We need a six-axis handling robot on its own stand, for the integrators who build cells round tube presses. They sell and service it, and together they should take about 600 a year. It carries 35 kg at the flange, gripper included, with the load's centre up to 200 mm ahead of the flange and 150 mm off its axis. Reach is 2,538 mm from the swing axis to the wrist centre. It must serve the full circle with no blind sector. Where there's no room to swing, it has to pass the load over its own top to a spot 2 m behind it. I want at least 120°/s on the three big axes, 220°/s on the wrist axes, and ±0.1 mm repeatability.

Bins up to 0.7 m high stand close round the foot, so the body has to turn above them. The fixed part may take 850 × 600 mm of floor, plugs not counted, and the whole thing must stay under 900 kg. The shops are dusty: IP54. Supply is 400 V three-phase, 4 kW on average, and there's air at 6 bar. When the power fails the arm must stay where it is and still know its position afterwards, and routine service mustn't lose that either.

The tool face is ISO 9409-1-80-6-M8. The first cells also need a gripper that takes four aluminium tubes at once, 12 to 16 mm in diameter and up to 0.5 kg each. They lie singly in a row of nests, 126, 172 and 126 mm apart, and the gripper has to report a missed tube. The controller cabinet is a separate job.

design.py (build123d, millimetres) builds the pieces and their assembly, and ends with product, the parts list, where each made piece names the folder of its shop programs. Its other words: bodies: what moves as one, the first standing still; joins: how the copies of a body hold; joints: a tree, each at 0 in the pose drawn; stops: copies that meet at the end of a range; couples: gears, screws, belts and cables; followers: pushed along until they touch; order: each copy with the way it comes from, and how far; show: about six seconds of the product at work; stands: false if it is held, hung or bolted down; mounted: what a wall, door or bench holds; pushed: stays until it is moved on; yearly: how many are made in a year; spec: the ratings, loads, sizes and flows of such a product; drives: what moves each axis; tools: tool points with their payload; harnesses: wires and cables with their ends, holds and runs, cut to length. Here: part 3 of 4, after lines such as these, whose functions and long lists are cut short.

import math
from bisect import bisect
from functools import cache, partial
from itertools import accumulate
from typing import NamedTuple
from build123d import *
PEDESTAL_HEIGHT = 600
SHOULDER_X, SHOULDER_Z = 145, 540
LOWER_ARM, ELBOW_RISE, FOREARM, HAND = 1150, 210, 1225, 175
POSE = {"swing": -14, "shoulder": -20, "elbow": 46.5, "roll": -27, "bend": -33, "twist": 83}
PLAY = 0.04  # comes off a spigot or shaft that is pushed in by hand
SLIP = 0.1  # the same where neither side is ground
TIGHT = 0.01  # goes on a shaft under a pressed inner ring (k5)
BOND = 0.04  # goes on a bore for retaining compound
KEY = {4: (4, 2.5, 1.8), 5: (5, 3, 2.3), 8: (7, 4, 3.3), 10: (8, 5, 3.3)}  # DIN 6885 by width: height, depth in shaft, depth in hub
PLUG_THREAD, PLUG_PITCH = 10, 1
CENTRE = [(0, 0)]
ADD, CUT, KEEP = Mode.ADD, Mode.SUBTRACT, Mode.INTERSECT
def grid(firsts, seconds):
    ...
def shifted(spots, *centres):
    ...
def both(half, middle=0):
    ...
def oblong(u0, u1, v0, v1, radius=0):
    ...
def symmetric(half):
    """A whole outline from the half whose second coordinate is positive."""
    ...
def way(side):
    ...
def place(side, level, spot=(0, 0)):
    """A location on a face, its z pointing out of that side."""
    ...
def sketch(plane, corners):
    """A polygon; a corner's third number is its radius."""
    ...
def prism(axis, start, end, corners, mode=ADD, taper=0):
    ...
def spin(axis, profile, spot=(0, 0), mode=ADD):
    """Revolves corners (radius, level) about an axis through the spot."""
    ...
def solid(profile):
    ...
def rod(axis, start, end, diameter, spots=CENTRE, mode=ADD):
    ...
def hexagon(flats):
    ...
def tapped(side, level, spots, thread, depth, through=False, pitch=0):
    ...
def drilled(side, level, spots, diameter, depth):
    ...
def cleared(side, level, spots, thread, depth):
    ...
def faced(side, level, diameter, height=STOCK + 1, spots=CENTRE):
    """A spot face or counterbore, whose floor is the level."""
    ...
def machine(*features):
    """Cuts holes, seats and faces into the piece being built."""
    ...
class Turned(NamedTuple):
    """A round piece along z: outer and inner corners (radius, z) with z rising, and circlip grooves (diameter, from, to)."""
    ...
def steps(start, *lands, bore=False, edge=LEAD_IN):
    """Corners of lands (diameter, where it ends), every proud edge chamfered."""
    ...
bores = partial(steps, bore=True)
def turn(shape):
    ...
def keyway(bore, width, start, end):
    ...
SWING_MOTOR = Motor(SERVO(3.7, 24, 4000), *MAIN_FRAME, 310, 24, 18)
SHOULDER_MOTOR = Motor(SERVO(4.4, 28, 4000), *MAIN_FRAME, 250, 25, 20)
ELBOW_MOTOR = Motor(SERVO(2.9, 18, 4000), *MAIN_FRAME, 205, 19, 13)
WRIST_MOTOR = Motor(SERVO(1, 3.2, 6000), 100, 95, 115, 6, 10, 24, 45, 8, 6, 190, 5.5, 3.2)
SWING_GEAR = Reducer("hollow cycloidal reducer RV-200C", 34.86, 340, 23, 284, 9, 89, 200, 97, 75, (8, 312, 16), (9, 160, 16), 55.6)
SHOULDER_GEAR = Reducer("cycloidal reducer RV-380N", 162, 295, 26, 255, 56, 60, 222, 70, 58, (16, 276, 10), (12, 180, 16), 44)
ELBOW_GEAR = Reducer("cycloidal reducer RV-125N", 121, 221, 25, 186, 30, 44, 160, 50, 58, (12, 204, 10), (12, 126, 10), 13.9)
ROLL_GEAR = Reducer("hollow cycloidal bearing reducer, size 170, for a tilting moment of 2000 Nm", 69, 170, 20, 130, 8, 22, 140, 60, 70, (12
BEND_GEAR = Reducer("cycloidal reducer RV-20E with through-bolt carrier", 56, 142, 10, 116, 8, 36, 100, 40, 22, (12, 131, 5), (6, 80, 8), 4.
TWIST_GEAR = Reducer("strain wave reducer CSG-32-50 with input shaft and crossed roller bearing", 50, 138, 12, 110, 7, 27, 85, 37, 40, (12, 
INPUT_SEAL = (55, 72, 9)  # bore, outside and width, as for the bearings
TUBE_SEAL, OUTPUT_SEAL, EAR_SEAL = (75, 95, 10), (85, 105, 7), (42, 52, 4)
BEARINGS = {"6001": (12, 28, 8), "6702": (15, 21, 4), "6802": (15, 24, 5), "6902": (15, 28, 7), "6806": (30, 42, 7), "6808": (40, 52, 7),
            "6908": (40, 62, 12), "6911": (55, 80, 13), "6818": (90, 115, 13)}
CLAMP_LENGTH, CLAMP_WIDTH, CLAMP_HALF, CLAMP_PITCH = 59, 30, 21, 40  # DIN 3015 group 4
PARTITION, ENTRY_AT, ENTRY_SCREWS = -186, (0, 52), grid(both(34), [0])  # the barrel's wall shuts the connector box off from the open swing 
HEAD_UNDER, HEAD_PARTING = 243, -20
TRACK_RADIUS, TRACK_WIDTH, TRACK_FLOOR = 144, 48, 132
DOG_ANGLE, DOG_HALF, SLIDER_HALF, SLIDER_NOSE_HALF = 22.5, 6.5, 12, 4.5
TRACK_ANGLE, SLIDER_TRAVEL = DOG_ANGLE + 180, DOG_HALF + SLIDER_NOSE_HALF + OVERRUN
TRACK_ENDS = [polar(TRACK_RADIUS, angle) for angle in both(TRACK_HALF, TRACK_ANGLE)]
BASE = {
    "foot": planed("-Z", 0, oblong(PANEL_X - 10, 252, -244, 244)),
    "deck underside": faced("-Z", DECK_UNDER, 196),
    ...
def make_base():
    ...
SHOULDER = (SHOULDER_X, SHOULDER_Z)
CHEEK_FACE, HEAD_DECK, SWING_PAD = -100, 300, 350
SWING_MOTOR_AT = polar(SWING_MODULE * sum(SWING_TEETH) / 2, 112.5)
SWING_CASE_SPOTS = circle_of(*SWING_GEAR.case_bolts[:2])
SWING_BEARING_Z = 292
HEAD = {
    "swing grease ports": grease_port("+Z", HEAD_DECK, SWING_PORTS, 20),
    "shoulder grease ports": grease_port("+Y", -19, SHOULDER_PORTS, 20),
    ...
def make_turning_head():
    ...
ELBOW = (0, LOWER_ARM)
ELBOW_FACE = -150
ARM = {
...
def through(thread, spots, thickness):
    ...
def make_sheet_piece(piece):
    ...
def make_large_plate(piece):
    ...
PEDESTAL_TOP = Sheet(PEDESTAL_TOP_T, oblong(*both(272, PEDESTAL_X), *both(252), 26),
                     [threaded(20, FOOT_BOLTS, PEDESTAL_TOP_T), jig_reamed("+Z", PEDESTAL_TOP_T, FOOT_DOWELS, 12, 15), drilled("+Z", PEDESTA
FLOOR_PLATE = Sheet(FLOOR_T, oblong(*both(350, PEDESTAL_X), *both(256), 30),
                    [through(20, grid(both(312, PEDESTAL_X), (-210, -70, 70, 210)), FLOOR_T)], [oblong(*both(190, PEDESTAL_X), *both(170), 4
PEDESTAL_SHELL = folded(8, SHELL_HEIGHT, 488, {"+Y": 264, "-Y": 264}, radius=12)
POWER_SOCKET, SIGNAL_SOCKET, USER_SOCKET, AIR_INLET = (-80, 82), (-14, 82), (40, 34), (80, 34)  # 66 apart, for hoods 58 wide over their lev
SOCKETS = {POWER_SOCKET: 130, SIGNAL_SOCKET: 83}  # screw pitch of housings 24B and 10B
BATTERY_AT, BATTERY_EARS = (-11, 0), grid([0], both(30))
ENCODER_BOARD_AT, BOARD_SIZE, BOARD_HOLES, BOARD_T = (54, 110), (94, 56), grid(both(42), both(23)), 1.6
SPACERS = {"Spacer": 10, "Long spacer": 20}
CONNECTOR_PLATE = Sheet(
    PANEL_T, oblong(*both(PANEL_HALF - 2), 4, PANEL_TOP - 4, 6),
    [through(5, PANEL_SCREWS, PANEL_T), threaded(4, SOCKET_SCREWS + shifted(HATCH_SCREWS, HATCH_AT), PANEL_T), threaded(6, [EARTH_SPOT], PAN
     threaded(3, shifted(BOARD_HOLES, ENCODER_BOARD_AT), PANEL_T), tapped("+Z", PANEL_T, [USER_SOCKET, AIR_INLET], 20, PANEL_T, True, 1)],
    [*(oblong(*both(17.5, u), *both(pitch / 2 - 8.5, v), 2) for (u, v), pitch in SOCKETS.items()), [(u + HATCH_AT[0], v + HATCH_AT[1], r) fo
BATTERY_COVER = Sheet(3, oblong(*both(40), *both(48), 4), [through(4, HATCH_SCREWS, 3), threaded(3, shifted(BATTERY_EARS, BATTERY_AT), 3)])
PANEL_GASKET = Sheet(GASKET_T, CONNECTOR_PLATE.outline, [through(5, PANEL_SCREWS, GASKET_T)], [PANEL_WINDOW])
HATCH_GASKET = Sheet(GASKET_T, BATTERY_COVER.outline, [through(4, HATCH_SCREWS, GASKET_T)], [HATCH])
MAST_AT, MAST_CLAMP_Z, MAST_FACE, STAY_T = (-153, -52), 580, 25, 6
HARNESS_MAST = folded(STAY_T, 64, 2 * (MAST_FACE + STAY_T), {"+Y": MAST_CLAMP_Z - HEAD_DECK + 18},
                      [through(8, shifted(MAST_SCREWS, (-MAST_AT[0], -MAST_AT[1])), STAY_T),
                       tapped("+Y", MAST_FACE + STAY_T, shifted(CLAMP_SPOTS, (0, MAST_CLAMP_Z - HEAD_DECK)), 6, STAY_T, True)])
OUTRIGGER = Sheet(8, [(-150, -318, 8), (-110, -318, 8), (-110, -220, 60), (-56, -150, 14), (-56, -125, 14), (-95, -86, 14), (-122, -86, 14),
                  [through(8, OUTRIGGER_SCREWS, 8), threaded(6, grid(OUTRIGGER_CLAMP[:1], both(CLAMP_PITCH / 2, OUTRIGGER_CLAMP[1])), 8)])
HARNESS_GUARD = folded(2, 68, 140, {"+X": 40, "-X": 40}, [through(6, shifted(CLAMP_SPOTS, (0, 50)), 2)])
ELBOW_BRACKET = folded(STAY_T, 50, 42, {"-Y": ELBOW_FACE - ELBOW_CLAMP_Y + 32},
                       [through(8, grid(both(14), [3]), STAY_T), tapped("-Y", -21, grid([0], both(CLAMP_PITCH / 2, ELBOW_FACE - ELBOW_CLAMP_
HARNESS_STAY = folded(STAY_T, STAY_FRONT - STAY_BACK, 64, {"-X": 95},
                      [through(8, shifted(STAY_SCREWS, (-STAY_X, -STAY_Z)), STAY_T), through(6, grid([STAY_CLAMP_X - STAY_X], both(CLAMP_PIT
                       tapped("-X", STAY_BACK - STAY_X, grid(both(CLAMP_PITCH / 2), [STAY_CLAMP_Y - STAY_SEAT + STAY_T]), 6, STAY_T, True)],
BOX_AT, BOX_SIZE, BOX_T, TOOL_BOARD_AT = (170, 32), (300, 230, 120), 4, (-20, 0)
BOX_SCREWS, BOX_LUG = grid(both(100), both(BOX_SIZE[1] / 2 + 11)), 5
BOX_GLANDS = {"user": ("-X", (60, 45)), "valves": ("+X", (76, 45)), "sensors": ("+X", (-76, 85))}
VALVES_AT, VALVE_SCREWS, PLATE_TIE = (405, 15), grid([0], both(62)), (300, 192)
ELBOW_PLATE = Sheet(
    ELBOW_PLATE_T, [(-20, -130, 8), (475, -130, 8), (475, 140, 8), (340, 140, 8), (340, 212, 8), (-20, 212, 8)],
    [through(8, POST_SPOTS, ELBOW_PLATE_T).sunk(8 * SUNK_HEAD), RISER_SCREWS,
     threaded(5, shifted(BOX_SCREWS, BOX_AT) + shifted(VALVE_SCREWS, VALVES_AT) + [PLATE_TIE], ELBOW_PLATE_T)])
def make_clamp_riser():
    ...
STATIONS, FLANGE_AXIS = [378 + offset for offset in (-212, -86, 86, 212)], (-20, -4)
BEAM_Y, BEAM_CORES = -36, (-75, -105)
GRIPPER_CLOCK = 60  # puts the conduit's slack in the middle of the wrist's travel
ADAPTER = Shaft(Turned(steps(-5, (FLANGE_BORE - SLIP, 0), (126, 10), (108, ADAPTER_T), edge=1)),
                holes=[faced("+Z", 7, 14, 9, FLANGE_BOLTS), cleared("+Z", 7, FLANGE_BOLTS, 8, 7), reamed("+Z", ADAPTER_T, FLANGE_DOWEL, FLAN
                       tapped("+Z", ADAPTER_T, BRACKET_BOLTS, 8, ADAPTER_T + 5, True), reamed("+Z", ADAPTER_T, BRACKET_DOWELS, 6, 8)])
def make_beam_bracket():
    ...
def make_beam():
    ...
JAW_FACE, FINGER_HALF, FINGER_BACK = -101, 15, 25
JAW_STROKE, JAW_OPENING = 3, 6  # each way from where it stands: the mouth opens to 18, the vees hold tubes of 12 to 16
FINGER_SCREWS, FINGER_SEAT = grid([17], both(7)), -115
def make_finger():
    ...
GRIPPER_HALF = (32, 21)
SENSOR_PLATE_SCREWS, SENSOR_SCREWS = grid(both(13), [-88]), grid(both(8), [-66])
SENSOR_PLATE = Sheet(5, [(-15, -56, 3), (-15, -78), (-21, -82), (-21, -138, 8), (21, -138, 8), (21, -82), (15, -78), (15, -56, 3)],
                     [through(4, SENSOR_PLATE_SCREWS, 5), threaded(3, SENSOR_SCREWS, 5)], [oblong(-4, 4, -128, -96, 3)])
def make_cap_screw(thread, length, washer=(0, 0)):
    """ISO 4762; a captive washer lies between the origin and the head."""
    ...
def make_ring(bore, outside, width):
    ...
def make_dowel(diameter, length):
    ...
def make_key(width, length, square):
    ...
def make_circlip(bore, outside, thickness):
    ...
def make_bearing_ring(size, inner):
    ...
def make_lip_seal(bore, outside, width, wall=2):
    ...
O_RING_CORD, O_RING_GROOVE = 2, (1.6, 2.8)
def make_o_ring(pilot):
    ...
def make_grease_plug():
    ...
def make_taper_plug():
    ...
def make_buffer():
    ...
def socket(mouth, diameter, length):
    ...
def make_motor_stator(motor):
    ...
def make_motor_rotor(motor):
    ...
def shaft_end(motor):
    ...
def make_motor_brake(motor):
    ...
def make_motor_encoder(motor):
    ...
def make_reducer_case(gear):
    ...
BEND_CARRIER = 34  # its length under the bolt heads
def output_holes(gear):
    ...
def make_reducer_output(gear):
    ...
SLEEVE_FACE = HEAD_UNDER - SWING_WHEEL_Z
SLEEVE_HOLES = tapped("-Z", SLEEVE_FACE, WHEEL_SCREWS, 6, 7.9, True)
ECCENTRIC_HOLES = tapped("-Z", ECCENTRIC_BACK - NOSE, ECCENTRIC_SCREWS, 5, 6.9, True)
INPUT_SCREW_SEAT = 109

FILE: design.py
def make_centre_gear():
    with BuildPart() as sleeve:
        turn(Turned(steps(SLEEVE_FACE - 3, (SWING_WHEEL.bore - PLAY, SLEEVE_FACE), (126, -SWING_GEAR.pilot - 0.1), (96, 40)), bores(SLEEVE_FACE - 3, (78, 40))))
        machine(SLEEVE_HOLES)
    return sleeve.part


def make_input_gear(length):
    """Sits on the motor's shaft, and is drawn from the motor's flange face."""
    with BuildPart() as gear:
        turn(Turned(steps(MOTOR_SHOULDER, (INPUT_SEAL[0], 100), (32, length), edge=1), bores(MOTOR_SHOULDER, (35, 81), (9, INPUT_SCREW_SEAT), (15, length))))
        keyway(35, 10, MOTOR_SHOULDER, 80)
    return gear.part


def make_eccentric_shaft():
    start = ECCENTRIC_HOLES.level
    with BuildPart() as shaft:
        turn(Turned(steps(start, (80, -ROLL_GEAR.pilot - 0.1), (ROLL_GEAR.bore - 0.08, 55)), bores(start, (48, 55))))
        machine(ECCENTRIC_HOLES)
    return shaft.part


# The wrist reducers' input shafts are drawn from the apex of the bevel gear that each carries
BEND_INPUT = Shaft(Turned(steps(-TAIL_BEARING - BEARINGS["6001"][2], (12 + TIGHT, -TAIL_BEARING), (16, -90), (17, -BEND_BEVEL.shoulder - BEARINGS["6802"][2]),
                                (15 + TIGHT, -BEND_BEVEL.shoulder), (SEAT, BEND_BEVEL.toe - END_GAP), edge=0.3)),
                   [end_key(BEND_BEVEL.toe - END_GAP, -1)], end_threads(("+Z", BEND_BEVEL.toe - END_GAP)))
TWIST_INPUT = Shaft(Turned(steps(END_GAP - SLANT_BEVEL.mount, (SEAT, SLANT_BEVEL.toe + GEAR_SHIM[2]), (18, DRUM_FACE - TWIST_GEAR.pilot - SLANT_X),
                                 (TWIST_GEAR.bore - 0.08, 8), (TWIST_GEAR.bore + 8, 14), (TWIST_GEAR.bore - 0.08, 20))),
                    [end_key(END_GAP - SLANT_BEVEL.mount, 1)], end_threads(("-Z", END_GAP - SLANT_BEVEL.mount)))


def make_bend_input():
    with BuildPart() as shaft:
        add(make_round_piece(BEND_INPUT))
        rod("Z", -90, -86, BEND_GEAR.pilot_d - 21)
        rod("Z", -90, -86, 14, BEND_GEAR.output_spots(), CUT)
    return shaft.part


def make_clamp_half(length, width, height, pitch, bore):
    """Stands on z = 0; the bundle runs along y."""
    with BuildPart() as half:
        prism("Z", 0, height, oblong(*both(length / 2), *both(width / 2), 4))
        rod("Y", -width, width, bore, [(0, height)], CUT)
        machine(through(6, grid(both(pitch / 2), [0]), height))
    return half.part


COVER_PLATE_T, ENTRY_T, TRUNK = 3, 20, 30


def make_cover_plate(length, width, pitch):
    return make_sheet_piece(Sheet(COVER_PLATE_T, oblong(*both(length / 2 - 1), *both(width / 2), 4), [through(6, grid(both(pitch / 2), [0]), COVER_PLATE_T)]))


def make_cable_entry():
    with BuildPart() as frame:
        prism("Z", 0, ENTRY_T, oblong(-44, 44, -31, 31, 6))
        machine(drilled("+Z", ENTRY_T, CENTRE, TRUNK, ENTRY_T), through(6, ENTRY_SCREWS, ENTRY_T))
    return frame.part


BOX_BOSS, LID_HEIGHT, LID_GROOVE = 12, 18, (3, 2.4)
BOSS_THREADS = tapped("+Z", BOX_BOSS, shifted(BOARD_HOLES, TOOL_BOARD_AT), 3, 7)
LID_THREADS = tapped("+Z", BOX_SIZE[2], grid(*(both(size / 2 - 6) for size in BOX_SIZE[:2])), 4, 12)


def box_wall(outward):
    """The inside of the enclosure, which leaves the lid's screws outside its seal."""
    x, y = (size / 2 - BOX_T + outward for size in BOX_SIZE[:2])
    corner = 18 + (2 - math.sqrt(2)) * outward
    return symmetric([(u, v, 6 + outward) for u, v in ((x, y - corner), (x - corner, y), (corner - x, y), (-x, y - corner))])


def seal_band(width, height, mode=ADD):
    outer, inner = (sketch(Plane.XY, box_wall(outward)) for outward in both(-width / 2, BOX_T / 2))
    extrude(outer - inner, height, dir=way("Z"), mode=mode)


def make_junction_box():
    x, y, height = BOX_SIZE
    with BuildPart() as box:
        prism("Z", 0, height, oblong(*both(x / 2), *both(y / 2), 5))
        for u, v in BOX_SCREWS:
            prism("Z", 0, BOX_LUG, oblong(*both(10, u), *both(abs(v) + 8), 4))
        prism("Z", BOX_T, height, box_wall(0), CUT)
        rod("Z", BOX_T, BOX_BOSS, 9, BOSS_THREADS.spots)
        machine(BOSS_THREADS, LID_THREADS, through(5, BOX_SCREWS, BOX_LUG), *(drilled(side, sum(way(side)) * x / 2, [spot], 20.5, BOX_T) for side, spot in BOX_GLANDS.values()))
    return box.part


def make_box_lid():
    with BuildPart() as lid:
        prism("Z", 0, LID_HEIGHT, oblong(*both(BOX_SIZE[0] / 2 + 2), *both(BOX_SIZE[1] / 2 + 2), 7))
        fillet(lid.edges().group_by(Axis.Z)[-1], 2)
        prism("Z", 0, LID_HEIGHT - BOX_T, box_wall(-1), CUT)
        seal_band(*LID_GROOVE, CUT)
        machine(faced("+Z", 10, 8, LID_HEIGHT, LID_THREADS.spots), through(4, LID_THREADS.spots, 10))
    return lid.part


def make_lid_gasket():
    with BuildPart() as gasket:
        seal_band(2, 3)
    return gasket.part


def make_tie_mount():
    with BuildPart() as mount:
        prism("Z", 0, 4, oblong(-7, 24, -7, 7, 3))
        prism("Z", 4, 9, oblong(8, 24, -7, 7, 3))
        prism("X", 7, 25, oblong(-3, 3, 4, 6.5), CUT)
        machine(through(5, CENTRE, 4))
    return mount.part


def make_panel_socket(pitch):
    """A bulkhead housing with its insert; the panel's outer face is z = 0."""
    half = pitch / 2
    with BuildPart() as housing:
        prism("Z", 0, 4, oblong(*both(21.5), *both(half + 5), 4))
        prism("Z", 4, 28, oblong(*both(21), *both(half - 5.5), 4))
        prism("Z", 28, 14, oblong(*both(17.5), *both(half - 9), 2), CUT)
        prism("Z", 0, -12, oblong(*both(17), *both(half - 9.5), 2))
        rod("X", -24, 24, 6, grid(both(half - 19.5), [12]))
        machine(through(4, grid(both(16), both(half)), 4))
    return housing.part


def make_bulkhead(outside, bore):
    with BuildPart() as fitting:
        turn(Turned(steps(-14, (17, -7), (20, 0), (outside, 20))))
        prism("Z", 0, 5, hexagon(25))
        rod("Z", 8, 20, bore, mode=CUT)
        rod("Z", -14, 8, 6, mode=CUT)
    return fitting.part


def make_gland(bore):
    with BuildPart() as gland:
        spin("Z", solid([(10, -9), (10, 0), (11, 0), (11, 22, 5)]))
        prism("Z", 0, 5, hexagon(24))
        rod("Z", -9, 22, bore, mode=CUT)
    return gland.part


def make_gland_nut():
    with BuildPart() as nut:
        prism("Z", 0, 5, hexagon(26))
        rod("Z", 0, 5, 20, mode=CUT)
    return nut.part


def make_battery():
    with BuildPart() as pack:
        prism("Y", -25, 25, oblong(-15, 15, 0, 16, 6))
        prism("Z", 0, 3, oblong(-6, 6, -34, 34, 3))
        machine(through(3, BATTERY_EARS, 3))
    return pack.part


SPACER_STUD = 5


def spacer_hole(height):
    return tapped("+Z", height, CENTRE, 3, 6)


def make_spacer(height):
    with BuildPart() as spacer:
        prism("Z", 0, height, hexagon(5.5))
        rod("Z", -SPACER_STUD, 0, 3)
        machine(spacer_hole(height))
    return spacer.part


def make_board():
    with BuildPart() as board:
        prism("Z", 0, BOARD_T, oblong(*both(BOARD_SIZE[0] / 2), *both(BOARD_SIZE[1] / 2)))
        rod("Z", 0, BOARD_T, 3.2, BOARD_HOLES, CUT)
    return board.part


VALVE_ROWS, VALVE_FACE = [-33 + 22 * k for k in range(len(STATIONS))], 38
VALVE_PORTS = grid(VALVE_ROWS, (20, 36))


def make_valve_island():
    with BuildPart() as island:
        prism("Z", 0, 12, oblong(-30, 30, -70, 70, 4))
        prism("Z", 12, 46, oblong(-30, 30, -54, 54, 2))
        for y in VALVE_ROWS:
            prism("Y", y - 9, y + 9, [(-40, 46), (34, 46), (34, 72, 3), (-12, 72), (-12, 82, 2), (-40, 82, 2)])
        rod("X", 30, VALVE_FACE, 10, VALVE_PORTS)
        rod("Y", 54, 64, 15, grid(both(17), [30]))
        machine(through(5, VALVE_SCREWS, 12))
    return island.part


GRIPPER_BOLTS, GRIPPER_SEAT = grid(both(20), BEAM_CORES[:1]), 16.5
GRIPPER_PORTS, FITTING_LENGTH = tapped("-X", -25, grid(both(6.5), [-52]), 5, 5), 13
GRIPPER_HOLES = tapped("+X", GRIPPER_HALF[0], SENSOR_PLATE_SCREWS, 4, 7)
CYLINDER_HOLES, CYLINDER_HEIGHT = tapped("+Z", -64, grid(both(14), both(11)), 3, 7), 24
JAW_HOLES = tapped("-Z", JAW_FACE, FINGER_SCREWS, 4, 7.5)
JAW_SECTION = symmetric([(-84, 9), (-88, 9), (-88, 6), (-90, 6), (-90, 10.5), (JAW_FACE, 10.5)])


def make_gripper_body():
    x, y = GRIPPER_HALF
    with BuildPart() as gripper:
        prism("Z", -64, -99, oblong(-x, x, -y, y, 2))
        prism("X", 2 - x, x - 2, [(v + math.copysign(0.04, v), z + (0.04 if z in (-84, -90) else -0.04)) for z, v in JAW_SECTION], CUT)
        machine(faced("+Y", GRIPPER_SEAT, 9.5, 6, GRIPPER_BOLTS), cleared("+Y", y, GRIPPER_BOLTS, 5, 2 * y), GRIPPER_HOLES, CYLINDER_HOLES)
    return gripper.part


def make_gripper_cylinder():
    top = CYLINDER_HOLES.level + CYLINDER_HEIGHT
    with BuildPart() as cylinder:
        prism("Z", CYLINDER_HOLES.level, top, oblong(-25, 25, -19, 19, 8))
        chamfer(cylinder.edges().group_by(Axis.Z)[-1], 3)
        rod("Z", top - 7, top, 9, grid(both(20), both(14)))
        machine(cleared("+Z", top, CYLINDER_HOLES.spots, 3, CYLINDER_HEIGHT), GRIPPER_PORTS)
    return cylinder.part


def make_hose_fitting():
    with BuildPart() as fitting:
        turn(Turned(steps(-4, (5, 0), (9, FITTING_LENGTH - 3), (7, FITTING_LENGTH - 2), (9.5, FITTING_LENGTH))))
        prism("Z", 0, 5, hexagon(10))
        rod("Z", -4, FITTING_LENGTH, 2.5, mode=CUT)
    return fitting.part


def make_gripper_jaw():
    with BuildPart() as jaw:
        prism("X", JAW_STROKE, GRIPPER_HALF[0] - 2 - JAW_OPENING, [(v, z) for z, v in JAW_SECTION])
        prism("X", -8, JAW_STROKE, oblong(0.5, 4.5, -89, -85))
        prism("X", JAW_STROKE, 16, oblong(-5, 0, -89.5, -84.5), CUT)
        machine(JAW_HOLES)
    return jaw.part


def make_slot_nut(thread):
    with BuildPart() as nut:
        prism("X", -7, 7, [(-7.5, -2.2), (-7.5, -4.6), (-5, -7.2), (5, -7.2), (7.5, -4.6), (7.5, -2.2)])
        rod("Z", -8, 0, thread, mode=CUT)
    return nut.part


SENSOR_SOCKET = place("+Y", -52, (0, 11))


def make_sensor():
    """Looks down at the finger's pin, which comes through the slot of the plate."""
    with BuildPart() as sensor:
        prism("Z", 5, 17, oblong(-13, 13, -78, -58, 2))
        socket(SENSOR_SOCKET, 8, 7)
        machine(faced("+Z", 13, 6, 4, SENSOR_SCREWS), through(3, SENSOR_SCREWS, 17))
    return sensor.part


# ---------------------------------------------------------------- parts list

BLUE, BLACK, PALE = "#1747b0 paint", "#17171a paint", "#d8d6cc plastic"
GEAR_STEEL, SHAFT_STEEL, PLATE_STEEL, SHEET_STEEL = "case-hardening steel 16MnCr5", "alloy steel 42CrMo4", "mild steel S235", "steel DC01"
CAST_ALLOY, BAR_ALLOY = "aluminium A356", "aluminium 6061-T6"
MAKERS, PIECES = {}, {}


def made(name, material, finish, maker, *sizes):
    MAKERS[name], PIECES[name] = partial(maker, *sizes), {"folder": name.lower().replace(" ", "_"), "material": material, "finish": finish}


def bought(name, what, maker, *sizes, **words):
    MAKERS[name], PIECES[name] = partial(maker, *sizes), {"bought": what, **words}
    return name


def threads(*features, male=False):
    return [{"male": male, "d": f.d, "pitch": f.pitch, "from": a.position, "to": b.position}
            for f in features if f.kind == "tap" for a, b in zip(f.places(), f.places(-f.depth))]


def stud(thread, length, pitch=0):
    return threads(tapped("+Z", 0, CENTRE, thread, length, pitch=pitch), male=True)


made("Floor plate", PLATE_STEEL, BLUE, make_large_plate, FLOOR_PLATE)
made("Pedestal shell", PLATE_STEEL, BLUE, make_sheet_piece, PEDESTAL_SHELL)
made("Pedestal top", PLATE_STEEL, BLUE, make_large_plate, PEDESTAL_TOP)
made("Base", "cast iron", BLUE, make_base)
made("Turning head", "ductile iron", BLUE, make_turning_head)
made("Lower arm", "ductile iron", BLUE, make_lower_arm)
made("Elbow housing", CAST_ALLOY, BLUE, make_elbow_housing)
made("Forearm", CAST_ALLOY, BLUE, make_forearm)
made("Wrist housing", CAST_ALLOY, BLUE, make_wrist_housing)
made("Wrist body", CAST_ALLOY, BLUE, make_wrist_body)
made("Gear cover", CAST_ALLOY, BLUE, make_gear_cover)
made("Motor plate", BAR_ALLOY, BLUE, make_motor_plate)
made("Bend cover", BAR_ALLOY, BLUE, make_round_piece, BEND_COVER)
made("Twist cap", BAR_ALLOY, BLUE, make_round_piece, TWIST_CAP)
made("Tool flange", "steel C45", "blackened steel", make_round_piece, TOOL_FLANGE)
made("Cable tube", PLATE_STEEL, "blackened steel", make_round_piece, CABLE_TUBE)
made("Swing pinion", GEAR_STEEL, "steel", make_spur_gear, SWING_PINION)
made("Swing wheel", GEAR_STEEL, "steel", make_spur_gear, SWING_WHEEL, SWING_WHEEL_HOLES)

for axis_name in WRIST_TEETH:
    made(f"{axis_name.title()} pinion", GEAR_STEEL, "steel", make_spur_gear, PINIONS[axis_name])
    made(f"{axis_name.title()} wheel", GEAR_STEEL, "steel", make_spur_gear, WHEELS[axis_name])
made("Sleeve bevel gear", GEAR_STEEL, "steel", make_bevel_gear, SLEEVE_BEVEL, SLEEVE, SLEEVE_KEYWAY)
made("Bend bevel gear", GEAR_STEEL, "steel", make_bevel_gear, BEND_BEVEL)
made("Mitre gear", GEAR_STEEL, "steel", make_bevel_gear, MITRE)
made("Cross bevel gear", GEAR_STEEL, "steel", make_bevel_gear, CROSS_BEVEL)
made("Slant bevel gear", GEAR_STEEL, "steel", make_bevel_gear, SLANT_BEVEL)
made("Roll shaft", SHAFT_STEEL, "steel", make_round_piece, ROLL_SHAFT)
made("Bend shaft", SHAFT_STEEL, "steel", make_round_piece, BEND_SHAFT)
made("Twist shaft", SHAFT_STEEL, "steel", make_round_piece, TWIST_SHAFT)
made("Twist stub", SHAFT_STEEL, "steel", make_round_piece, TWIST_STUB)
made("Cross shaft", SHAFT_STEEL, "steel", make_round_piece, CROSS_SHAFT)
made("Slant shaft", SHAFT_STEEL, "steel", make_round_piece, SLANT_SHAFT)
made("Cross housing", "steel C45", "blackened steel", make_round_piece, CROSS_HOUSING)
made("Bearing spacer", BAR_ALLOY, "aluminium", make_round_piece, BEARING_SPACER)
made("Wheel spacer", "steel C45", "steel", make_round_piece, WHEEL_SPACER)
made("Stop block", "steel C45", BLUE, make_stop_block)
made("Stop pin", "steel C45", "blackened steel", make_round_piece, STOP_PIN)
made("Connector plate", PLATE_STEEL, BLUE, make_sheet_piece, CONNECTOR_PLATE)
made("Battery cover", SHEET_STEEL, BLUE, make_sheet_piece, BATTERY_COVER)
made("Encoder board", "FR4", "green plastic", make_board)
made("Harness mast", PLATE_STEEL, BLACK, make_sheet_piece, HARNESS_MAST)
made("Outrigger", PLATE_STEEL, BLUE, make_sheet_piece, OUTRIGGER)
made("Harness guard", SHEET_STEEL, BLACK, make_sheet_piece, HARNESS_GUARD)
made("Elbow bracket", PLATE_STEEL, BLACK, make_sheet_piece, ELBOW_BRACKET)
made("Harness stay", "structural steel S355", BLACK, make_sheet_piece, HARNESS_STAY)
made("Post", BAR_ALLOY, BLUE, make_round_piece, POST)
made("Elbow plate", BAR_ALLOY, "aluminium", make_large_plate, ELBOW_PLATE)
made("Clamp riser", BAR_ALLOY, BLACK, make_clamp_riser)
made("Swing dog", "steel C45", "blackened steel", make_lug, SWING_DOG)
made("Swing slider", "steel C45", "blackened steel", make_lug, SWING_SLIDER)
made("Tool board", "FR4", "green plastic", make_board)
made("Adapter", BAR_ALLOY, "#46474a paint", make_round_piece, ADAPTER)
made("Beam bracket", BAR_ALLOY, "#5a5b5e paint", make_beam_bracket)
made("Beam", "aluminium 6063-T6", BLACK, make_beam)
made("Finger", BAR_ALLOY, "#38363e paint", make_finger)
made("Sensor plate", BAR_ALLOY, "#26252b paint", make_sheet_piece, SENSOR_PLATE)
made("Panel gasket", "rubber NBR", "black rubber", make_sheet_piece, PANEL_GASKET)
made("Hatch gasket", "rubber NBR", "black rubber", make_sheet_piece, HATCH_GASKET)


def cap_screw(thread, length):
    return bought(f"Screw M{thread}x{length}", f"ISO4762 M{thread}x{length}", make_cap_screw, thread, length, finish="blackened steel" if thread > 12 else "zinc steel")


END_SCREWS = {4: (10, (15, 1.5)), 6: (16, (32, 3)), 8: (20, (44, 4)), 10: (20, (38, 3))}
M6_WASHER, EARTH_WASHER, RING_LUG = (11, 1.6), (14, 1.5), 1


def washer_screw(length):
    shank = length - M6_WASHER[1]
    return bought(f"Washer screw M6x{length}", f"socket screw M6x{length} with captive hardened washer, ISO 10644", make_cap_screw, 6, shank, M6_WASHER,
                  finish="zinc steel", material="steel", threads=stud(6, shank))


def end_screw(thread):
    length, washer = END_SCREWS[thread]
    return bought(f"End screw M{thread}", f"socket screw M{thread}x{length} with locking patch and captive washer {washer[0]}", make_cap_screw, thread, length - washer[1], washer,
                  finish="blackened steel", material="steel", threads=stud(thread, length - washer[1]))


def key(seat):
    sizes = f"{'B ' * seat.square}{seat.width}x{KEY[seat.width][0]}x{seat.length}"
    return bought(f"Key {sizes}", f"parallel key DIN 6885 {sizes}", make_key, seat.width, seat.length, seat.square, finish="steel", material="steel")


def dowel(diameter, length):
    return bought(f"Dowel {diameter}x{length}", f"ISO2338 {diameter}x{length}", make_dowel, diameter, length)


def circlip(shaft):
    return bought(f"Circlip {shaft}", f"circlip DIN 471 {shaft}", make_circlip, *CIRCLIPS[shaft], finish="blackened steel", material="spring steel", flexible=True)


def shim(sizes):
    name = "x".join(map(str, sizes))
    return bought(f"Shim {name}", f"shim rings DIN 988 {name}, stacked to suit", make_ring, *sizes, finish="steel", material="steel")


def lip_seal(sizes):
    name = "x".join(map(str, sizes))
    return bought(f"Lip seal {name}", f"shaft seal DIN 3760 {name} FKM", make_lip_seal, *sizes, finish="black rubber", material="rubber FKM")


def o_ring(pilot):
    size = f"{pilot - 2 * O_RING_GROOVE[0]:g}x{O_RING_CORD}"
    return bought(f"O ring {size}", f"ORING {size}", make_o_ring, pilot)


def slot_nut(thread):
    return bought(f"Slot nut M{thread}", f"slot nut 8 M{thread}", make_slot_nut, thread, finish="zinc steel", material="steel",
                  threads=threads(tapped("+Z", -2.2, CENTRE, thread, 5)))


def clamp_half(sizes):
    return bought(f"Clamp half {sizes[-1]}", f"hose clamp half DIN 3015, bored to {sizes[-1]}", make_clamp_half, *sizes, finish="black plastic", material="PA6")


def cover_plate(sizes):
    length, width, _, pitch, _ = sizes
    return bought(f"Cover plate {pitch}", f"cover plate DIN 3015, holes {pitch} apart", make_cover_plate, length, width, pitch, finish="zinc steel", material="steel")


TRUNK_CLAMP, ARM_CLAMP = ((CLAMP_LENGTH, CLAMP_WIDTH, CLAMP_HALF, CLAMP_PITCH, bore) for bore in (TRUNK, 25))
bought("Grease plug", "screw plug DIN 908 M10x1", make_grease_plug, finish="zinc steel", material="steel", threads=stud(PLUG_THREAD, 8, PLUG_PITCH))
bought("Taper plug", "taper screw plug DIN 906 M10x1", make_taper_plug, finish="zinc steel", material="steel", threads=stud(PLUG_THREAD, 8, PLUG_PITCH))
bought("Stop pad", "polyurethane buffer 40x12 with M8 stud", make_buffer, finish="black plastic", grams=35, threads=stud(8, 10))
bought("Stop sleeve", "polyurethane bush 21x34x20", make_ring, *STOP_SLEEVE, finish="black rubber", material="TPU")
bought("Swing buffer", "polyurethane disc 48x18, 95 Shore A", make_dowel, TRACK_WIDTH - SLIP, 18, finish="black rubber", material="TPU")
bought("Snap ring", "snap ring for bores SB 42", make_circlip, *SNAP_RING, finish="blackened steel", material="spring steel", flexible=True)
STEADY_RING = BEARINGS["6702"][1] + BOND, BEND_BORE + STEADY_SQUEEZE, BEARINGS["6702"][2]
bought("Steady ring", "lathe-cut rubber ring {:.0f}x{:g}x{:g}".format(*STEADY_RING), make_ring, *STEADY_RING, finish="black rubber", material="rubber NBR")
bought("Ear seal", "narrow shaft seal {}x{}x{} FKM, with dust lip".format(*EAR_SEAL), make_lip_seal, *EAR_SEAL, 1, finish="black rubber", material="rubber FKM")
bought("Swing grommet", "rubber cable bush 44x72x20", make_ring, 44, 72, 20, finish="black rubber", material="rubber NBR")
bought("Cable entry", "split cable entry frame IP54 with gasket, sealing inserts and strain relief", make_cable_entry, finish="black plastic", material="PA6")
bought("Earth screw", "earthing screw M6x12 with captive toothed contact washer", make_cap_screw, 6, 12 - EARTH_WASHER[1], EARTH_WASHER, finish="zinc steel", material="steel",
       threads=stud(6, 12 - EARTH_WASHER[1]))
bought("Junction box", "enclosure IP66 300x230x138 with wall lugs, board bosses and three M20 entries: its base", make_junction_box, finish=PALE, material="PC",
       threads=threads(BOSS_THREADS, LID_THREADS))
bought("Box lid", "enclosure IP66 300x230x138: its lid", make_box_lid, finish=PALE, material="PC")
bought("Lid gasket", "enclosure IP66 300x230x138: its endless gasket", make_lid_gasket, finish="black rubber", material="rubber NBR")
bought("Power socket", "heavy-duty bulkhead socket 24B with gasket and earthed frame; crimp modules: three 4 x 40 A 830 V, two 8 x 16 A 400 V, one 12 x 10 A", make_panel_socket,
       SOCKETS[POWER_SOCKET], finish="grey paint", grams=420)
bought("Signal socket", "heavy-duty bulkhead socket 10B with gasket, crimp insert 42 x 10 A", make_panel_socket, SOCKETS[SIGNAL_SOCKET], finish="grey paint", grams=190)
bought("User socket", "M23 panel socket, 19 poles", make_bulkhead, 23, 19, finish="zinc steel", grams=45, threads=stud(20, 7, 1))
bought("Air inlet", "bulkhead push-in fitting M20x1 for 8 mm hose", make_bulkhead, 22, 15, finish="brass", grams=50, threads=stud(20, 7, 1))
bought("Battery", "lithium battery pack 3.6 V with lead and protection", make_battery, finish="white plastic", grams=45)
for name, height in SPACERS.items():
    bought(name, f"hexagon spacer M3x{height}, male and female", make_spacer, height, finish="brass", material="brass", threads=stud(3, SPACER_STUD) + threads(spacer_hole(height)))
bought("Tie mount", "screw-on cable tie mount", make_tie_mount, finish="black plastic", material="PA6")
bought("Gland nut", "gland lock nut M20x1.5", make_gland_nut, finish="grey plastic", material="PA6", threads=threads(tapped("+Z", 5, CENTRE, 20, 5, pitch=1.5)))
bought("Valve island", "valve island with silencers, four 5/2 solenoid valves 24 V 1 W", make_valve_island, finish="aluminium", grams=900)
bought("Sensor", "photoelectric sensor 24 V PNP with M8 plug", make_sensor, finish="#3f9c78 plastic", grams=12)
GRIPPER = "parallel gripper: pneumatic cylinder, rack and pinion, 9 mm a jaw, 140 N at 6 bar"
bought("Gripper body", GRIPPER, make_gripper_body, finish="aluminium", grams=170, threads=threads(GRIPPER_HOLES, CYLINDER_HOLES))
bought("Gripper cylinder", GRIPPER, make_gripper_cylinder, finish="#26252b plastic", grams=70, threads=threads(GRIPPER_PORTS))
bought("Hose fitting", "push-in fitting M5 to 4 mm hose", make_hose_fitting, finish="chrome", material="brass", threads=stud(5, 4))
bought("Gripper jaw", GRIPPER, make_gripper_jaw, finish="blackened steel", grams=40, threads=threads(JAW_HOLES))

for motor_name, sizes in {"Swing": SWING_MOTOR, "Shoulder": SHOULDER_MOTOR, "Elbow": ELBOW_MOTOR, "Wrist": WRIST_MOTOR}.items():
    bought(f"{motor_name} stator", sizes.name, make_motor_stator, sizes, finish=BLACK, grams=580 * sizes.kg)
    bought(f"{motor_name} rotor", sizes.name, make_motor_rotor, sizes, finish="steel", grams=220 * sizes.kg, threads=threads(shaft_end(sizes)))
    bought(f"{motor_name} brake", sizes.name, make_motor_brake, sizes, finish=BLACK, grams=170 * sizes.kg)
    bought(f"{motor_name} encoder", sizes.name, make_motor_encoder, sizes, finish="black plastic", grams=30 * sizes.kg)

REDUCERS = {  # the reducer, the shares of case and input in its mass, then the input's tapped holes, function and sizes
    "swing": (SWING_GEAR, 0.58, 0.03, [SLEEVE_HOLES], make_centre_gear),
    "shoulder": (SHOULDER_GEAR, 0.32, 0.03, [], make_input_gear, 160),
    "elbow": (ELBOW_GEAR, 0.35, 0.09, [], make_input_gear, 142),
    "roll": (ROLL_GEAR, 0.26, 0.15, [ECCENTRIC_HOLES], make_eccentric_shaft),
    "bend": (BEND_GEAR, 0.42, 0.08, BEND_INPUT.holes, make_bend_input),
    "twist": (TWIST_GEAR, 0.45, 0.12, TWIST_INPUT.holes, make_round_piece, TWIST_INPUT),
}
for axis_name, (sizes, case_share, input_share, holes, *input_part) in REDUCERS.items():
    grams, name = 1000 * sizes.kg, f"{axis_name.title()} reducer"
    bought(f"{name} case", sizes.name, make_reducer_case, sizes, finish=BLUE if axis_name in WRIST_TEETH else "blackened steel", grams=case_share * grams)
    bought(f"{name} carrier", sizes.name, make_reducer_output, sizes, finish="blackened steel", grams=(1 - case_share - input_share) * grams,
           threads=threads(output_holes(sizes)))
    bought(f"{name} input", sizes.name, *input_part, finish="steel", grams=input_share * grams, threads=threads(*holes))

# ---------------------------------------------------------------- frames of the links and of the gears

BASE_FRAME = Pos(0, 0, PEDESTAL_HEIGHT) * Rot(0, 0, -90)
HEAD_FRAME = BASE_FRAME * Rot(0, 0, POSE["swing"])
ARM_FRAME = HEAD_FRAME * Pos(SHOULDER_X, 0, SHOULDER_Z) * Rot(0, POSE["shoulder"], 0)
ELBOW_FRAME = ARM_FRAME * Pos(0, 0, LOWER_ARM) * Rot(0, POSE["elbow"], 0)
FOREARM_FRAME = ELBOW_FRAME * Pos(FOREARM, *ROLL_AXIS) * Rot(POSE["roll"], 0, 0)
WRIST_FRAME = FOREARM_FRAME * Rot(0, POSE["bend"], 0)
TOOL_FRAME = WRIST_FRAME * Pos(HAND, 0, 0) * Rot(POSE["twist"], 0, 0)
FRAMES = {"base": BASE_FRAME, "head": HEAD_FRAME, "lower arm": ARM_FRAME, "elbow housing": ELBOW_FRAME, "forearm": FOREARM_FRAME, "wrist": WRIST_FRAME, "tool": TOOL_FRAME}
ADAPTER_FRAME = TOOL_FRAME * Rot(-GRIPPER_CLOCK, 0, 0)
GRIPPER_FRAME = ADAPTER_FRAME * Pos(0, *FLANGE_AXIS).inverse()
FLIP = Rot(180, 0, 0)


def spot_in(frame, *at):
    return (frame * Pos(*at)).position


def aim(frame, side="+Z"):
    return spot_in(frame, way(side)) - frame.position


def meshed(frame, gear, mate_frame, mate):
    """Turns a gear's frame until its teeth fall into its mate's gaps; also gives its speed over the mate's."""
    angles, tangents = [], []
    for own, other, wheel in ((mate_frame, frame, gear), (frame, mate_frame, mate)):
        toward = spot_in(own.inverse() * other, 0, 0, wheel.middle)
        angles.append(math.degrees(math.atan2(toward.Y, toward.X)))
        tangents.append(aim(own * Rot(0, 0, angles[-1]), "+Y"))
    ratio = math.copysign(mate.teeth / gear.teeth, tangents[0].dot(tangents[1]))
    return frame * Rot(0, 0, angles[1] - ratio * angles[0] - 180 / gear.teeth), ratio


SWING_MOUNT, SHOULDER_MOUNT = HEAD_FRAME * place("-Z", SWING_PAD, SWING_MOTOR_AT) * Rot(0, 0, 180), HEAD_FRAME * place("-Y", 0, SHOULDER) * Rot(0, 0, -90)
ELBOW_MOUNT = ELBOW_FRAME * place("-Y", ELBOW_MOTOR_FACE) * Rot(0, 0, 180)
WRIST_MOUNTS = {name: ELBOW_FRAME * place("+X", WRIST_MOTOR_FACE, spot) * Rot(0, 0, 90 * (name == "bend")) for name, spot in WRIST_MOTOR_AT.items()}
SWING_ROTOR, SWING_STAGE = meshed(SWING_MOUNT, SWING_PINION, HEAD_FRAME, SWING_WHEEL)
TWIST_APEX = WRIST_FRAME * place("+X", SLANT_X)
SLANT_FRONT, SLANT_STAGE = meshed(WRIST_FRAME * SLANT_LINE * Pos(0, 0, SLANT_LENGTH), SLANT_BEVEL, TWIST_APEX, SLANT_BEVEL)
SLANT_FRAME = SLANT_FRONT * Pos(0, 0, -SLANT_LENGTH)
CROSS_OUTER, CROSS_STAGE = meshed(WRIST_FRAME * place("+Y", SLANT_Y), CROSS_BEVEL, SLANT_FRAME * FLIP, CROSS_BEVEL)
CROSS_FRAME = CROSS_OUTER * Pos(0, 0, -SLANT_Y)
STUB_FRAME, MITRE_STAGE = meshed(FOREARM_FRAME * place("+X", 0), MITRE, CROSS_FRAME * FLIP, MITRE)
BEND_APEX = FOREARM_FRAME * place("+Y", 0)
SLEEVE_FRAME, SLEEVE_STAGE = meshed(FOREARM_FRAME * place("+X", 0), SLEEVE_BEVEL, BEND_APEX, BEND_BEVEL)
SHAFT_FRAMES = {"roll": ELBOW_FRAME * place("+X", 0, ROLL_AXIS), "bend": SLEEVE_FRAME * Pos(0, 0, -FOREARM), "twist": STUB_FRAME * Pos(0, 0, -FOREARM)}
WRIST_ROTORS = {name: meshed(WRIST_MOUNTS[name], PINIONS[name], SHAFT_FRAMES[name], WHEELS[name]) for name in WRIST_TEETH}

# ---------------------------------------------------------------- assembly, step by step

# Screws in the joints are class 12.9 and go in with threadlocker
# The flat joints of the grease rooms get liquid gasket, which has no thickness here
# Dowels (m6), keys (P9) and the rims of lip seals are tight by their tolerance and drawn at nominal size
PLACES, BODIES, JOINS, ORDER = {}, {name: [] for name in FRAMES}, [], []


def copy_of(piece, body, at):
    PLACES.setdefault(piece, []).append(at)
    BODIES.setdefault(body, []).append(f"{piece}-{len(PLACES[piece])}")
    return BODIES[body][-1]


def up(frame, z):
    return frame * Pos(0, 0, z)


class Bench:
    """A sub-assembly. Pieces come along the z of their place: from above if the travel is positive."""

    def __init__(self, name=None):
        self.name, self.steps = name, []

    def put(self, names, frame, travel):
        self.steps.append({"put": names, "from": aim(frame) * math.copysign(1, travel), "travel": abs(travel)})
        return names

    def fit(self, piece, body, places, travel, seat=None, join="press"):
        places = places if isinstance(places, list) else [places]
        names = self.put([copy_of(piece, body, at) for at in places], places[0], travel)
        JOINS.extend([name, seat, join] for name in names if seat)
        return names[0]

    def slip(self, piece, body, at, travel, aside):
        """Comes in from the side, then down its own z."""
        self.steps.append({"put": [copy_of(piece, body, at)], "path": [aim(at) * travel, aside]})
        return BODIES[body][-1]

    def ring_of(self, piece, body, places, travel):
        """Each comes in from outside the ring that they form."""
        middle = sum((at.position for at in places), Vector()) / len(places)
        for at in places:
            self.slip(piece, body, at, travel, (at.position - middle).normalized() * 100)

    def take(self, other, frame, travel):
        ORDER.append({"group": other.name, "steps": other.steps})
        self.put([f"@{other.name}"], frame, travel)

    def screws(self, body, holes, thread, length, lift=0, frame=None):
        return self.fit(cap_screw(thread, length), body, [(frame or FRAMES[body]) * at for at in holes.places(lift)], length + 5)

    def one_by_one(self, piece, body, places, travel):
        return [self.fit(piece, body, at, travel) for at in places]

    def taper_plugs(self, body, holes, sunk=1.5):
        self.one_by_one("Taper plug", body, [FRAMES[body] * at for at in holes.places(-sunk)], 13 + sunk)

    def earth(self, name, body, at):
        """Its ring terminal lies between washer and face; the wire leaves along x."""
        EARTHS[name] = self.fit("Earth screw", body, up(at, RING_LUG), 15), at

    def plugs(self, body, holes, frame=None):
        self.fit("Grease plug", body, [(frame or FRAMES[body]) * at for at in holes.places()], 12)

    def dowels(self, body, holes, length, owner, frame=None):
        self.fit(dowel(holes.d, length), body, [(frame or FRAMES[body]) * at for at in holes.places(-holes.depth)], 30, owner)

    def key(self, body, frame, seat, shaft):
        self.fit(key(seat), body, frame * seat.place, 15, shaft)

    def bearing(self, size, at, inner, outer, travel, grip="press"):
        """inner, outer: each ring's body, then the shaft it is pressed on or the bore it is bonded in. A ring with neither is a push fit."""
        names = []
        for ring, join, (body, *seats) in (("inner", grip, inner), ("outer", "glue", outer)):
            what = f"BEARING {size}" if size in ("6001", "6802", "6902") else "ball bearing {}-2RS ({}x{}x{})".format(size, *BEARINGS[size])
            names.append(copy_of(bought(f"Bearing {size} {ring}", what, make_bearing_ring, size, ring == "inner", finish="steel", material="steel"), body, at))
            JOINS.extend([names[-1], seat, join] for seat in seats)
        self.put(names, at, travel)

    def reducer(self, axis, case, carrier, drive):
        """Each part's body and place."""
        parts = zip(("case", "carrier", "input"), (case, carrier, drive))
        self.put([copy_of(f"{axis.title()} reducer {part}", *where) for part, where in parts if where], case[1], 100)
        self.fit(o_ring(REDUCERS[axis][0].pilot_d), case[0], up(case[1], -3.5), -70)

    def bevel(self, piece, gear, body, at, shaft, shaft_frame, seat, hub_first=True):
        self.fit(shim(GEAR_SHIM), body, up(at, -gear.shoulder if hub_first else gear.toe), 30 if hub_first else -30)
        self.key(body, shaft_frame, seat, shaft)
        name = self.fit(piece, body, at, 30 if hub_first else -30)
        self.fit(end_screw(4), body, up(at, gear.toe) if hub_first else up(at, -gear.mount) * FLIP, 15)
        return name

    def motor(self, axis, kind, sizes, body, mount, rotor, pinion, seat):
        """A motor gets its pinion aside, goes in by its pilot and is screwed down."""
        bench, turning = Bench(f"{axis} motor"), f"{axis} rotor"
        parts = [copy_of(f"{kind} {part}", body, mount) for part in ("stator", "brake", "encoder")] + [copy_of(f"{kind} rotor", turning, rotor)]
        bench.put(parts, mount, 100)
        bench.fit(o_ring(sizes.pilot), body, up(mount, 2.6), 90)
        bench.key(turning, rotor, sizes.keyseat, parts[-1])
        bench.fit(pinion, turning, rotor, 90)
        bench.fit(cap_screw(8, 45) if seat == INPUT_SCREW_SEAT else end_screw(sizes.end_thread), turning, up(rotor, seat), 100)
        self.take(bench, mount, -170)
        self.screws(body, cleared("-Z", -sizes.flange, sizes.bolts(), sizes.thread, 0), sizes.thread, 40 if sizes.thread == 12 else 20, frame=mount)
        MOTORS[axis] = sizes, mount, parts

    def clamp(self, name, body, at, sizes, screw=None, guard=0):
        """Goes round the laid harness and is screwed down before the next. A guard serves as its cover plate."""
        CLAMPS[name] = at, sizes, self.fit(clamp_half(sizes), body, at, 25)
        top = up(at, 2 * sizes[2])
        self.fit(clamp_half(sizes), body, top * FLIP, -25)
        if guard:
            top = up(top, HARNESS_GUARD.thickness)
            self.fit("Harness guard", body, top * FLIP * Rot(0, 0, 90 - 90 * guard) * Pos(0, -HARNESS_GUARD.holes[0].spots[0][1]), -50)
        else:
            self.fit(cover_plate(sizes), body, top, 10)
            top = up(top, COVER_PLATE_T)
        self.fit(screw or cap_screw(6, 55), body, [top * Pos(x, 0) for x in both(sizes[3] / 2)], 2 * sizes[2] + 25)


MOTORS, CLAMPS, EARTHS = {}, {}, {}
robot = Bench("robot")
robot.fit("Base", "base", BASE_FRAME, 100)
robot.taper_plugs("base", BASE["drain port"])
robot.fit("Swing buffer", "base", [BASE_FRAME * Pos(*spot, TRACK_FLOOR) for spot in TRACK_ENDS], 120, "Base-1", "glue")
slider_at = up(BASE_FRAME, TRACK_FLOOR) * Rot(0, 0, TRACK_ANGLE)
robot.fit("Swing slider", "slider", slider_at, 120)

# Swing
bench = Bench("swing reducer")
at = place("-Z", HEAD_UNDER)
case_at = HEAD_FRAME * at * Rot(0, 0, 180 / SWING_GEAR.case_bolts[0])
bench.reducer("swing", ("head", case_at), ("base", BASE_FRAME * at), ("swing input", HEAD_FRAME * at))
bench.fit("Swing wheel", "swing input", HEAD_FRAME, 30)
bench.screws("swing input", SWING_WHEEL_HOLES[0], 6, 25, frame=HEAD_FRAME)
bench.bearing("6818", up(HEAD_FRAME, SWING_BEARING_Z), ("swing input", "Swing wheel-1"), ["head"], 30)
head = Bench("head")
head.fit("Turning head", "head", HEAD_FRAME, 100)
seat = HEAD["tube seal seat"]
head.fit(lip_seal(TUBE_SEAL), "head", HEAD_FRAME * seat.places(-seat.depth)[0], 90, "Turning head-1")
head.take(bench, HEAD_FRAME, -80)
head.screws("head", HEAD["swing case bolts"]._replace(spots=SWING_CASE_SPOTS[2:]), 16, 50, SWING_GEAR.flange)
at = HEAD_FRAME * Rot(0, 0, DOG_ANGLE) * place("-Z", HEAD_UNDER - SWING_GEAR.flange)
head.fit("Swing dog", "head", at, 80)
head.screws("head", SWING_DOG.holes[0], 16, 70, frame=at)
for seat, sizes in ((HEAD["swing seal seat"], TUBE_SEAL), (HEAD["shoulder seal seat"], INPUT_SEAL)):
    head.fit(lip_seal(sizes), "head", HEAD_FRAME * seat.places(sizes[2] - seat.depth)[0] * FLIP, -40, "Turning head-1")
head.plugs("head", HEAD["swing grease ports"])
head.plugs("head", HEAD["shoulder grease ports"])
robot.take(head, HEAD_FRAME, 120)
robot.screws("base", BASE["carrier bolts"], 16, 55)
robot.fit("Cable tube", "base", BASE_FRAME, -330)
robot.screws("base", CABLE_TUBE.holes[0], 5, 16)
robot.fit("Swing grommet", "head", up(HEAD_FRAME, SWING_PAD - 16), 30, "Turning head-1")

robot.motor("swing", "Swing", SWING_MOTOR, "head", SWING_MOUNT, SWING_ROTOR, "Swing pinion", 80)
robot.dowels("head", HEAD["stop dowel"], 40, "Turning head-1")
robot.fit("Stop block", "head", HEAD_FRAME, 40)
robot.screws("head", STOP_BLOCK["bolts"], 12, 45)
robot.one_by_one("Stop pad", "head", [HEAD_FRAME * STOP_BLOCK[side].places()[0] for side in STOP_FACES], 20)
mast_at = HEAD_FRAME * Pos(*MAST_AT, HEAD_DECK)
robot.fit("Harness mast", "head", mast_at, 40)
robot.screws("head", HEAD["mast screws"], 8, 16, HARNESS_MAST.thickness)
robot.fit("Outrigger", "head", up(HEAD_FRAME, HEAD_DECK), 40)
robot.screws("head", HEAD["outrigger screws"], 8, 20, OUTRIGGER.thickness)

# Shoulder
bench = Bench("shoulder reducer")
at = HEAD_FRAME * place("-Y", CHEEK_FACE, SHOULDER)
bench.reducer("shoulder", ("head", at), ("lower arm", ARM_FRAME * place("-Y", CHEEK_FACE)), None)
robot.take(bench, at, 70)
robot.screws("head", HEAD["shoulder case bolts"], 10, 45, SHOULDER_GEAR.flange)
robot.put([copy_of("Lower arm", "lower arm", ARM_FRAME)], at, 60)
robot.screws("lower arm", ARM["hub bolts"], 16, 55)
robot.plugs("lower arm", ARM["hub grease port"])
robot.motor("shoulder", "Shoulder", SHOULDER_MOTOR, "head", SHOULDER_MOUNT, SHOULDER_MOUNT, "Shoulder reducer input", INPUT_SCREW_SEAT)

# Elbow
upper = Bench("upper arm")
upper.fit("Elbow housing", "elbow housing", ELBOW_FRAME, 100)
bench = Bench("elbow reducer")
elbow_at = ELBOW_FRAME * place("-Y", ELBOW_FACE)
bench.reducer("elbow", ("elbow housing", elbow_at), ("lower arm", ARM_FRAME * place("-Y", ELBOW_FACE, ELBOW)), None)
upper.take(bench, elbow_at, 50)
upper.screws("elbow housing", HOUSING["elbow case bolts"], 10, 45, ELBOW_GEAR.flange)
seat = HOUSING["elbow seal seat"]
upper.fit(lip_seal(INPUT_SEAL), "elbow housing", ELBOW_FRAME * seat.places(INPUT_SEAL[2] - seat.depth)[0] * FLIP, -40, "Elbow housing-1")
at = ELBOW_FRAME * HOUSING["stop pin"].places()[0]
upper.fit("Stop pin", "elbow housing", at, 40)
upper.fit("Stop sleeve", "elbow housing", up(at, 14), 40, "Stop pin-1")
upper.fit(end_screw(10), "elbow housing", ELBOW_FRAME * HOUSING["stop screw seat"].places()[0], 25)
for name in ("elbow grease port", "roll grease port"):
    upper.taper_plugs("elbow housing", HOUSING[name])

# Roll, and the shafts in the forearm
roll_at, bend_at, twist_at = SHAFT_FRAMES.values()
tube_at = FOREARM_FRAME * Pos(-FOREARM, 0, 0) * Rot(45, 0, 0)
bench = Bench("roll reducer")
bench.reducer("roll", ("elbow housing", up(roll_at, NOSE)), ("forearm", tube_at * place("+X", NOSE)), ("roll input", up(roll_at, NOSE)))
shaft = Bench("roll shaft")
shaft.fit("Roll shaft", "roll input", roll_at, 50)
shaft.bearing("6806", up(roll_at, ECCENTRIC_BACK - 4), ["bend shaft"], ("roll input", "Roll shaft-1"), 20)
bench.take(shaft, roll_at, -20)
bench.screws("roll input", ECCENTRIC_HOLES, 5, 14, 8, up(roll_at, NOSE))
upper.take(bench, roll_at, 230)
upper.screws("elbow housing", HOUSING["roll case bolts"], 6, 35, ROLL_GEAR.flange)
upper.bearing("6911", up(roll_at, ROLL_BEARING_X), ("roll input", "Roll shaft-1"), ["elbow housing"], -80)
seat, = ROLL_SHAFT.keyseats
JOINS.append([upper.slip(key(seat), "roll input", roll_at * seat.place, 6, aim(roll_at) * -70), "Roll shaft-1", "press"])
upper.fit("Roll wheel", "roll input", roll_at, -70)
upper.fit(circlip(55), "roll input", up(roll_at, ROLL_SHAFT.shape.grooves[0][1]), -50)
upper.put([copy_of("Forearm", "forearm", tube_at)], roll_at, 50)
upper.ring_of(washer_screw(40), "forearm", [tube_at * place("+X", ROOT_SEAT, spot) for spot in ROOT_SPOTS], 45)
upper.dowels("forearm", ARM_TUBE["wrist dowel"], 16, "Forearm-1", tube_at)
shaft = Bench("bend shaft")
shaft.fit("Bend shaft", "bend shaft", bend_at, 50)
rear, front = (up(bend_at, z) for _, z, _ in BEND_SHAFT.shape.grooves)
shaft.fit(circlip(30), "bend shaft", front, -40)
shaft.bearing("6806", up(bend_at, BEND_BEARING), ["bend shaft"], ["roll input"], -40)
upper.take(shaft, bend_at, -900)
upper.fit("Snap ring", "roll input", up(roll_at, BEND_BEARING - SNAP_RING[2]), -50)
upper.fit("Wheel spacer", "bend shaft", bend_at, -50)
seat = BEND_SHAFT.keyseats[0]
JOINS.append([upper.slip(key(seat), "bend shaft", bend_at * seat.place, 6, aim(bend_at) * -50), "Bend shaft-1", "press"])
upper.fit("Bend wheel", "bend shaft", bend_at, -40)
upper.fit(circlip(30), "bend shaft", rear, -40)
upper.key("bend shaft", bend_at, BEND_SHAFT.keyseats[1], "Bend shaft-1")
shaft = Bench("twist shaft")
shaft.fit("Twist shaft", "twist shaft", twist_at, 50)
for k, (z, travel) in enumerate(zip(STEADY_AT, (-330, 350)), 1):
    shaft.bearing("6702", up(twist_at, z), ("twist shaft", "Twist shaft-1"), ["bend shaft"], travel, "glue")
    shaft.fit("Steady ring", "bend shaft", up(twist_at, z), travel, f"Bearing 6702 outer-{k}", "glue")
shaft.key("twist shaft", twist_at, TWIST_SHAFT.keyseats[0], "Twist shaft-1")
shaft.fit("Twist wheel", "twist shaft", twist_at, -40)
at = up(twist_at, TWIST_START - END_GAP)
shaft.bearing("6001", at, ["twist shaft"], ("elbow housing", "Motor plate-1"), -20)
shaft.fit(end_screw(4), "twist shaft", at * FLIP, 15)
upper.take(shaft, twist_at, -940)
upper.key("twist shaft", twist_at, TWIST_SHAFT.keyseats[1], "Twist shaft-1")
upper.dowels("elbow housing", HOUSING["plate dowels"], 16, "Elbow housing-1")
upper.put([copy_of("Motor plate", "elbow housing", ELBOW_FRAME)], roll_at, -30)
upper.screws("elbow housing", MOTOR_PLATE["screws"], 6, 30)
upper.plugs("elbow housing", MOTOR_PLATE["grease ports"])

# Wrist
wrist = Bench("wrist")
wrist.fit("Wrist housing", "forearm", FOREARM_FRAME, 100)
wrist.taper_plugs("forearm", WRIST_HOUSING["grease ports"])
shaft = Bench("twist stub")
shaft.fit("Twist stub", "twist shaft", STUB_FRAME, 50)
for k in range(2):
    shaft.bearing("6902", up(STUB_FRAME, STUB_COLLAR + k * BEARINGS["6902"][2]), ("twist shaft", "Twist stub-1"), ("bend shaft", "Sleeve bevel gear-1"), 40)
stub_mitre = shaft.bevel("Mitre gear", MITRE, "twist shaft", STUB_FRAME, "Twist stub-1", STUB_FRAME, TWIST_STUB.keyseats[0])
bench = Bench("wrist input")
bench.fit("Sleeve bevel gear", "bend shaft", SLEEVE_FRAME, 50)
bench.take(shaft, STUB_FRAME, 120)
seats = ("bend shaft", "Sleeve bevel gear-1"), ["forearm"]
bench.bearing("6908", up(SLEEVE_FRAME, SLEEVE_SHOULDER - BEARINGS["6908"][2]), *seats, -130)
bench.fit(shim(SLEEVE_SHIM), "forearm", up(SLEEVE_FRAME, SPACER_END), -120)
bench.fit("Bearing spacer", "forearm", SLEEVE_FRAME, -120)
bench.bearing("6908", up(SLEEVE_FRAME, REAR_BEARING), *seats, -30)
bench.fit(circlip(40), "bend shaft", up(SLEEVE_FRAME, SLEEVE.grooves[0][1]), -20)
shaft = Bench("cross housing")
shaft.fit("Cross housing", "forearm", BEND_APEX, 50)
seats = ["cross shaft"], ["forearm"]
shaft.bearing("6902", up(CROSS_FRAME, MITRE.shoulder), *seats, -20)
shaft.bearing("6902", up(CROSS_FRAME, CROSS_END - CROSS_BEARING_WIDTH), *seats, 20)
wrist.take(shaft, BEND_APEX, 40)
wrist.fit(bought("Screw M4x10 with thread lock", "ISO4762 M4x10", make_cap_screw, 4, 10, finish="zinc steel"), "forearm",
          [BEND_APEX * at for at in CROSS_HOUSING.holes[1].places()], 15)  # precoated, as their heads lie under the ear's seal
wrist.steps.append({"put": [copy_of("Wrist body", "wrist", WRIST_FRAME)], "path": [aim(BEND_APEX) * (CROSS_RIM - EAR_INSIDE + 1), aim(WRIST_FRAME, "+X") * 150]})
wrist.fit("Ear seal", "wrist", up(BEND_APEX, EAR_BEARING - EAR_SEAL[2]), 30, "Wrist body-1")
wrist.bearing("6808", up(BEND_APEX, EAR_BEARING), ("forearm", "Cross housing-1"), ("wrist", "Wrist body-1"), 30)
shaft = Bench("cross shaft")
shaft.fit("Cross shaft", "cross shaft", CROSS_FRAME, 50)
cross_mitre = shaft.bevel("Mitre gear", MITRE, "cross shaft", CROSS_FRAME * FLIP, "Cross shaft-1", CROSS_FRAME, CROSS_SHAFT.keyseats[0])
wrist.take(shaft, BEND_APEX, -150)
wrist.take(bench, SLEEVE_FRAME, -170)
cross_bevel = wrist.bevel("Cross bevel gear", CROSS_BEVEL, "cross shaft", CROSS_OUTER, "Cross shaft-1", CROSS_FRAME, CROSS_SHAFT.keyseats[1])
bench = Bench("bend reducer")
at = place("+Y", -BEND_FLANGE)
bench.reducer("bend", ("wrist", WRIST_FRAME * at), ("forearm", FOREARM_FRAME * at), ("bend input", BEND_APEX))
seat = "bend input", "Bend reducer input-1"
bench.bearing("6802", up(BEND_APEX, -BEND_BEVEL.shoulder - BEARINGS["6802"][2]), seat, ("forearm", "Bend reducer carrier-1"), 30)
bench.bearing("6001", up(BEND_APEX, -TAIL_BEARING - BEARINGS["6001"][2]), seat, ["wrist"], -20)
bench.bevel("Bend bevel gear", BEND_BEVEL, "bend input", BEND_APEX, "Bend reducer input-1", BEND_APEX, BEND_INPUT.keyseats[0])
wrist.take(bench, BEND_APEX, -70)
for name in ("carrier bolts", "rear carrier bolts"):
    wrist.screws("forearm", WRIST_HOUSING[name], 8, 50, BEND_CARRIER)
at = WRIST_FRAME * place("-Y", 0)
wrist.fit("Bend cover", "wrist", at, 40)
wrist.screws("wrist", BEND_COVER.holes[0], 5, 35, frame=at)
wrist.plugs("wrist", BEND_COVER.holes[1], at)
bench = Bench("twist reducer")
flange_at, drum_at = TOOL_FRAME * place("+X", -HAND), WRIST_FRAME * place("+X", 0)
bench.reducer("twist", ("wrist", up(drum_at, DRUM_FACE)), ("tool", up(flange_at, DRUM_FACE)), ("twist input", TWIST_APEX))
input_bevel = bench.bevel("Slant bevel gear", SLANT_BEVEL, "twist input", TWIST_APEX, "Twist reducer input-1", TWIST_APEX, TWIST_INPUT.keyseats[0], False)
wrist.take(bench, drum_at, 70)
bench = Bench("twist cap")
bench.fit("Twist cap", "wrist", drum_at, 30)
bench.fit(lip_seal(OUTPUT_SEAL), "wrist", up(drum_at, 157) * FLIP, 30, "Twist cap-1")
wrist.take(bench, drum_at, 40)
wrist.screws("wrist", TWIST_CAP.holes[1], 5, 35, frame=drum_at)
wrist.fit("Tool flange", "tool", flange_at, 20)
wrist.screws("tool", TOOL_FLANGE.holes[2], 8, 20, frame=flange_at)
shaft = Bench("slant shaft")
shaft.fit("Slant shaft", "slant shaft", SLANT_FRAME, 50)
for z, travel in zip(SLANT_BEARINGS, (-60, 40)):
    shaft.bearing("6902", up(SLANT_FRAME, z), ("slant shaft", "Slant shaft-1"), ("wrist", "Gear cover-1"), travel)
front_bevel = shaft.bevel("Slant bevel gear", SLANT_BEVEL, "slant shaft", SLANT_FRONT, "Slant shaft-1", SLANT_FRAME, SLANT_SHAFT.keyseats[1])
shaft.fit(shim(GEAR_SHIM), "slant shaft", up(SLANT_FRAME * FLIP, -CROSS_BEVEL.shoulder), 30)
shaft.key("slant shaft", SLANT_FRAME, SLANT_SHAFT.keyseats[0], "Slant shaft-1")
bench = Bench("gear cover")
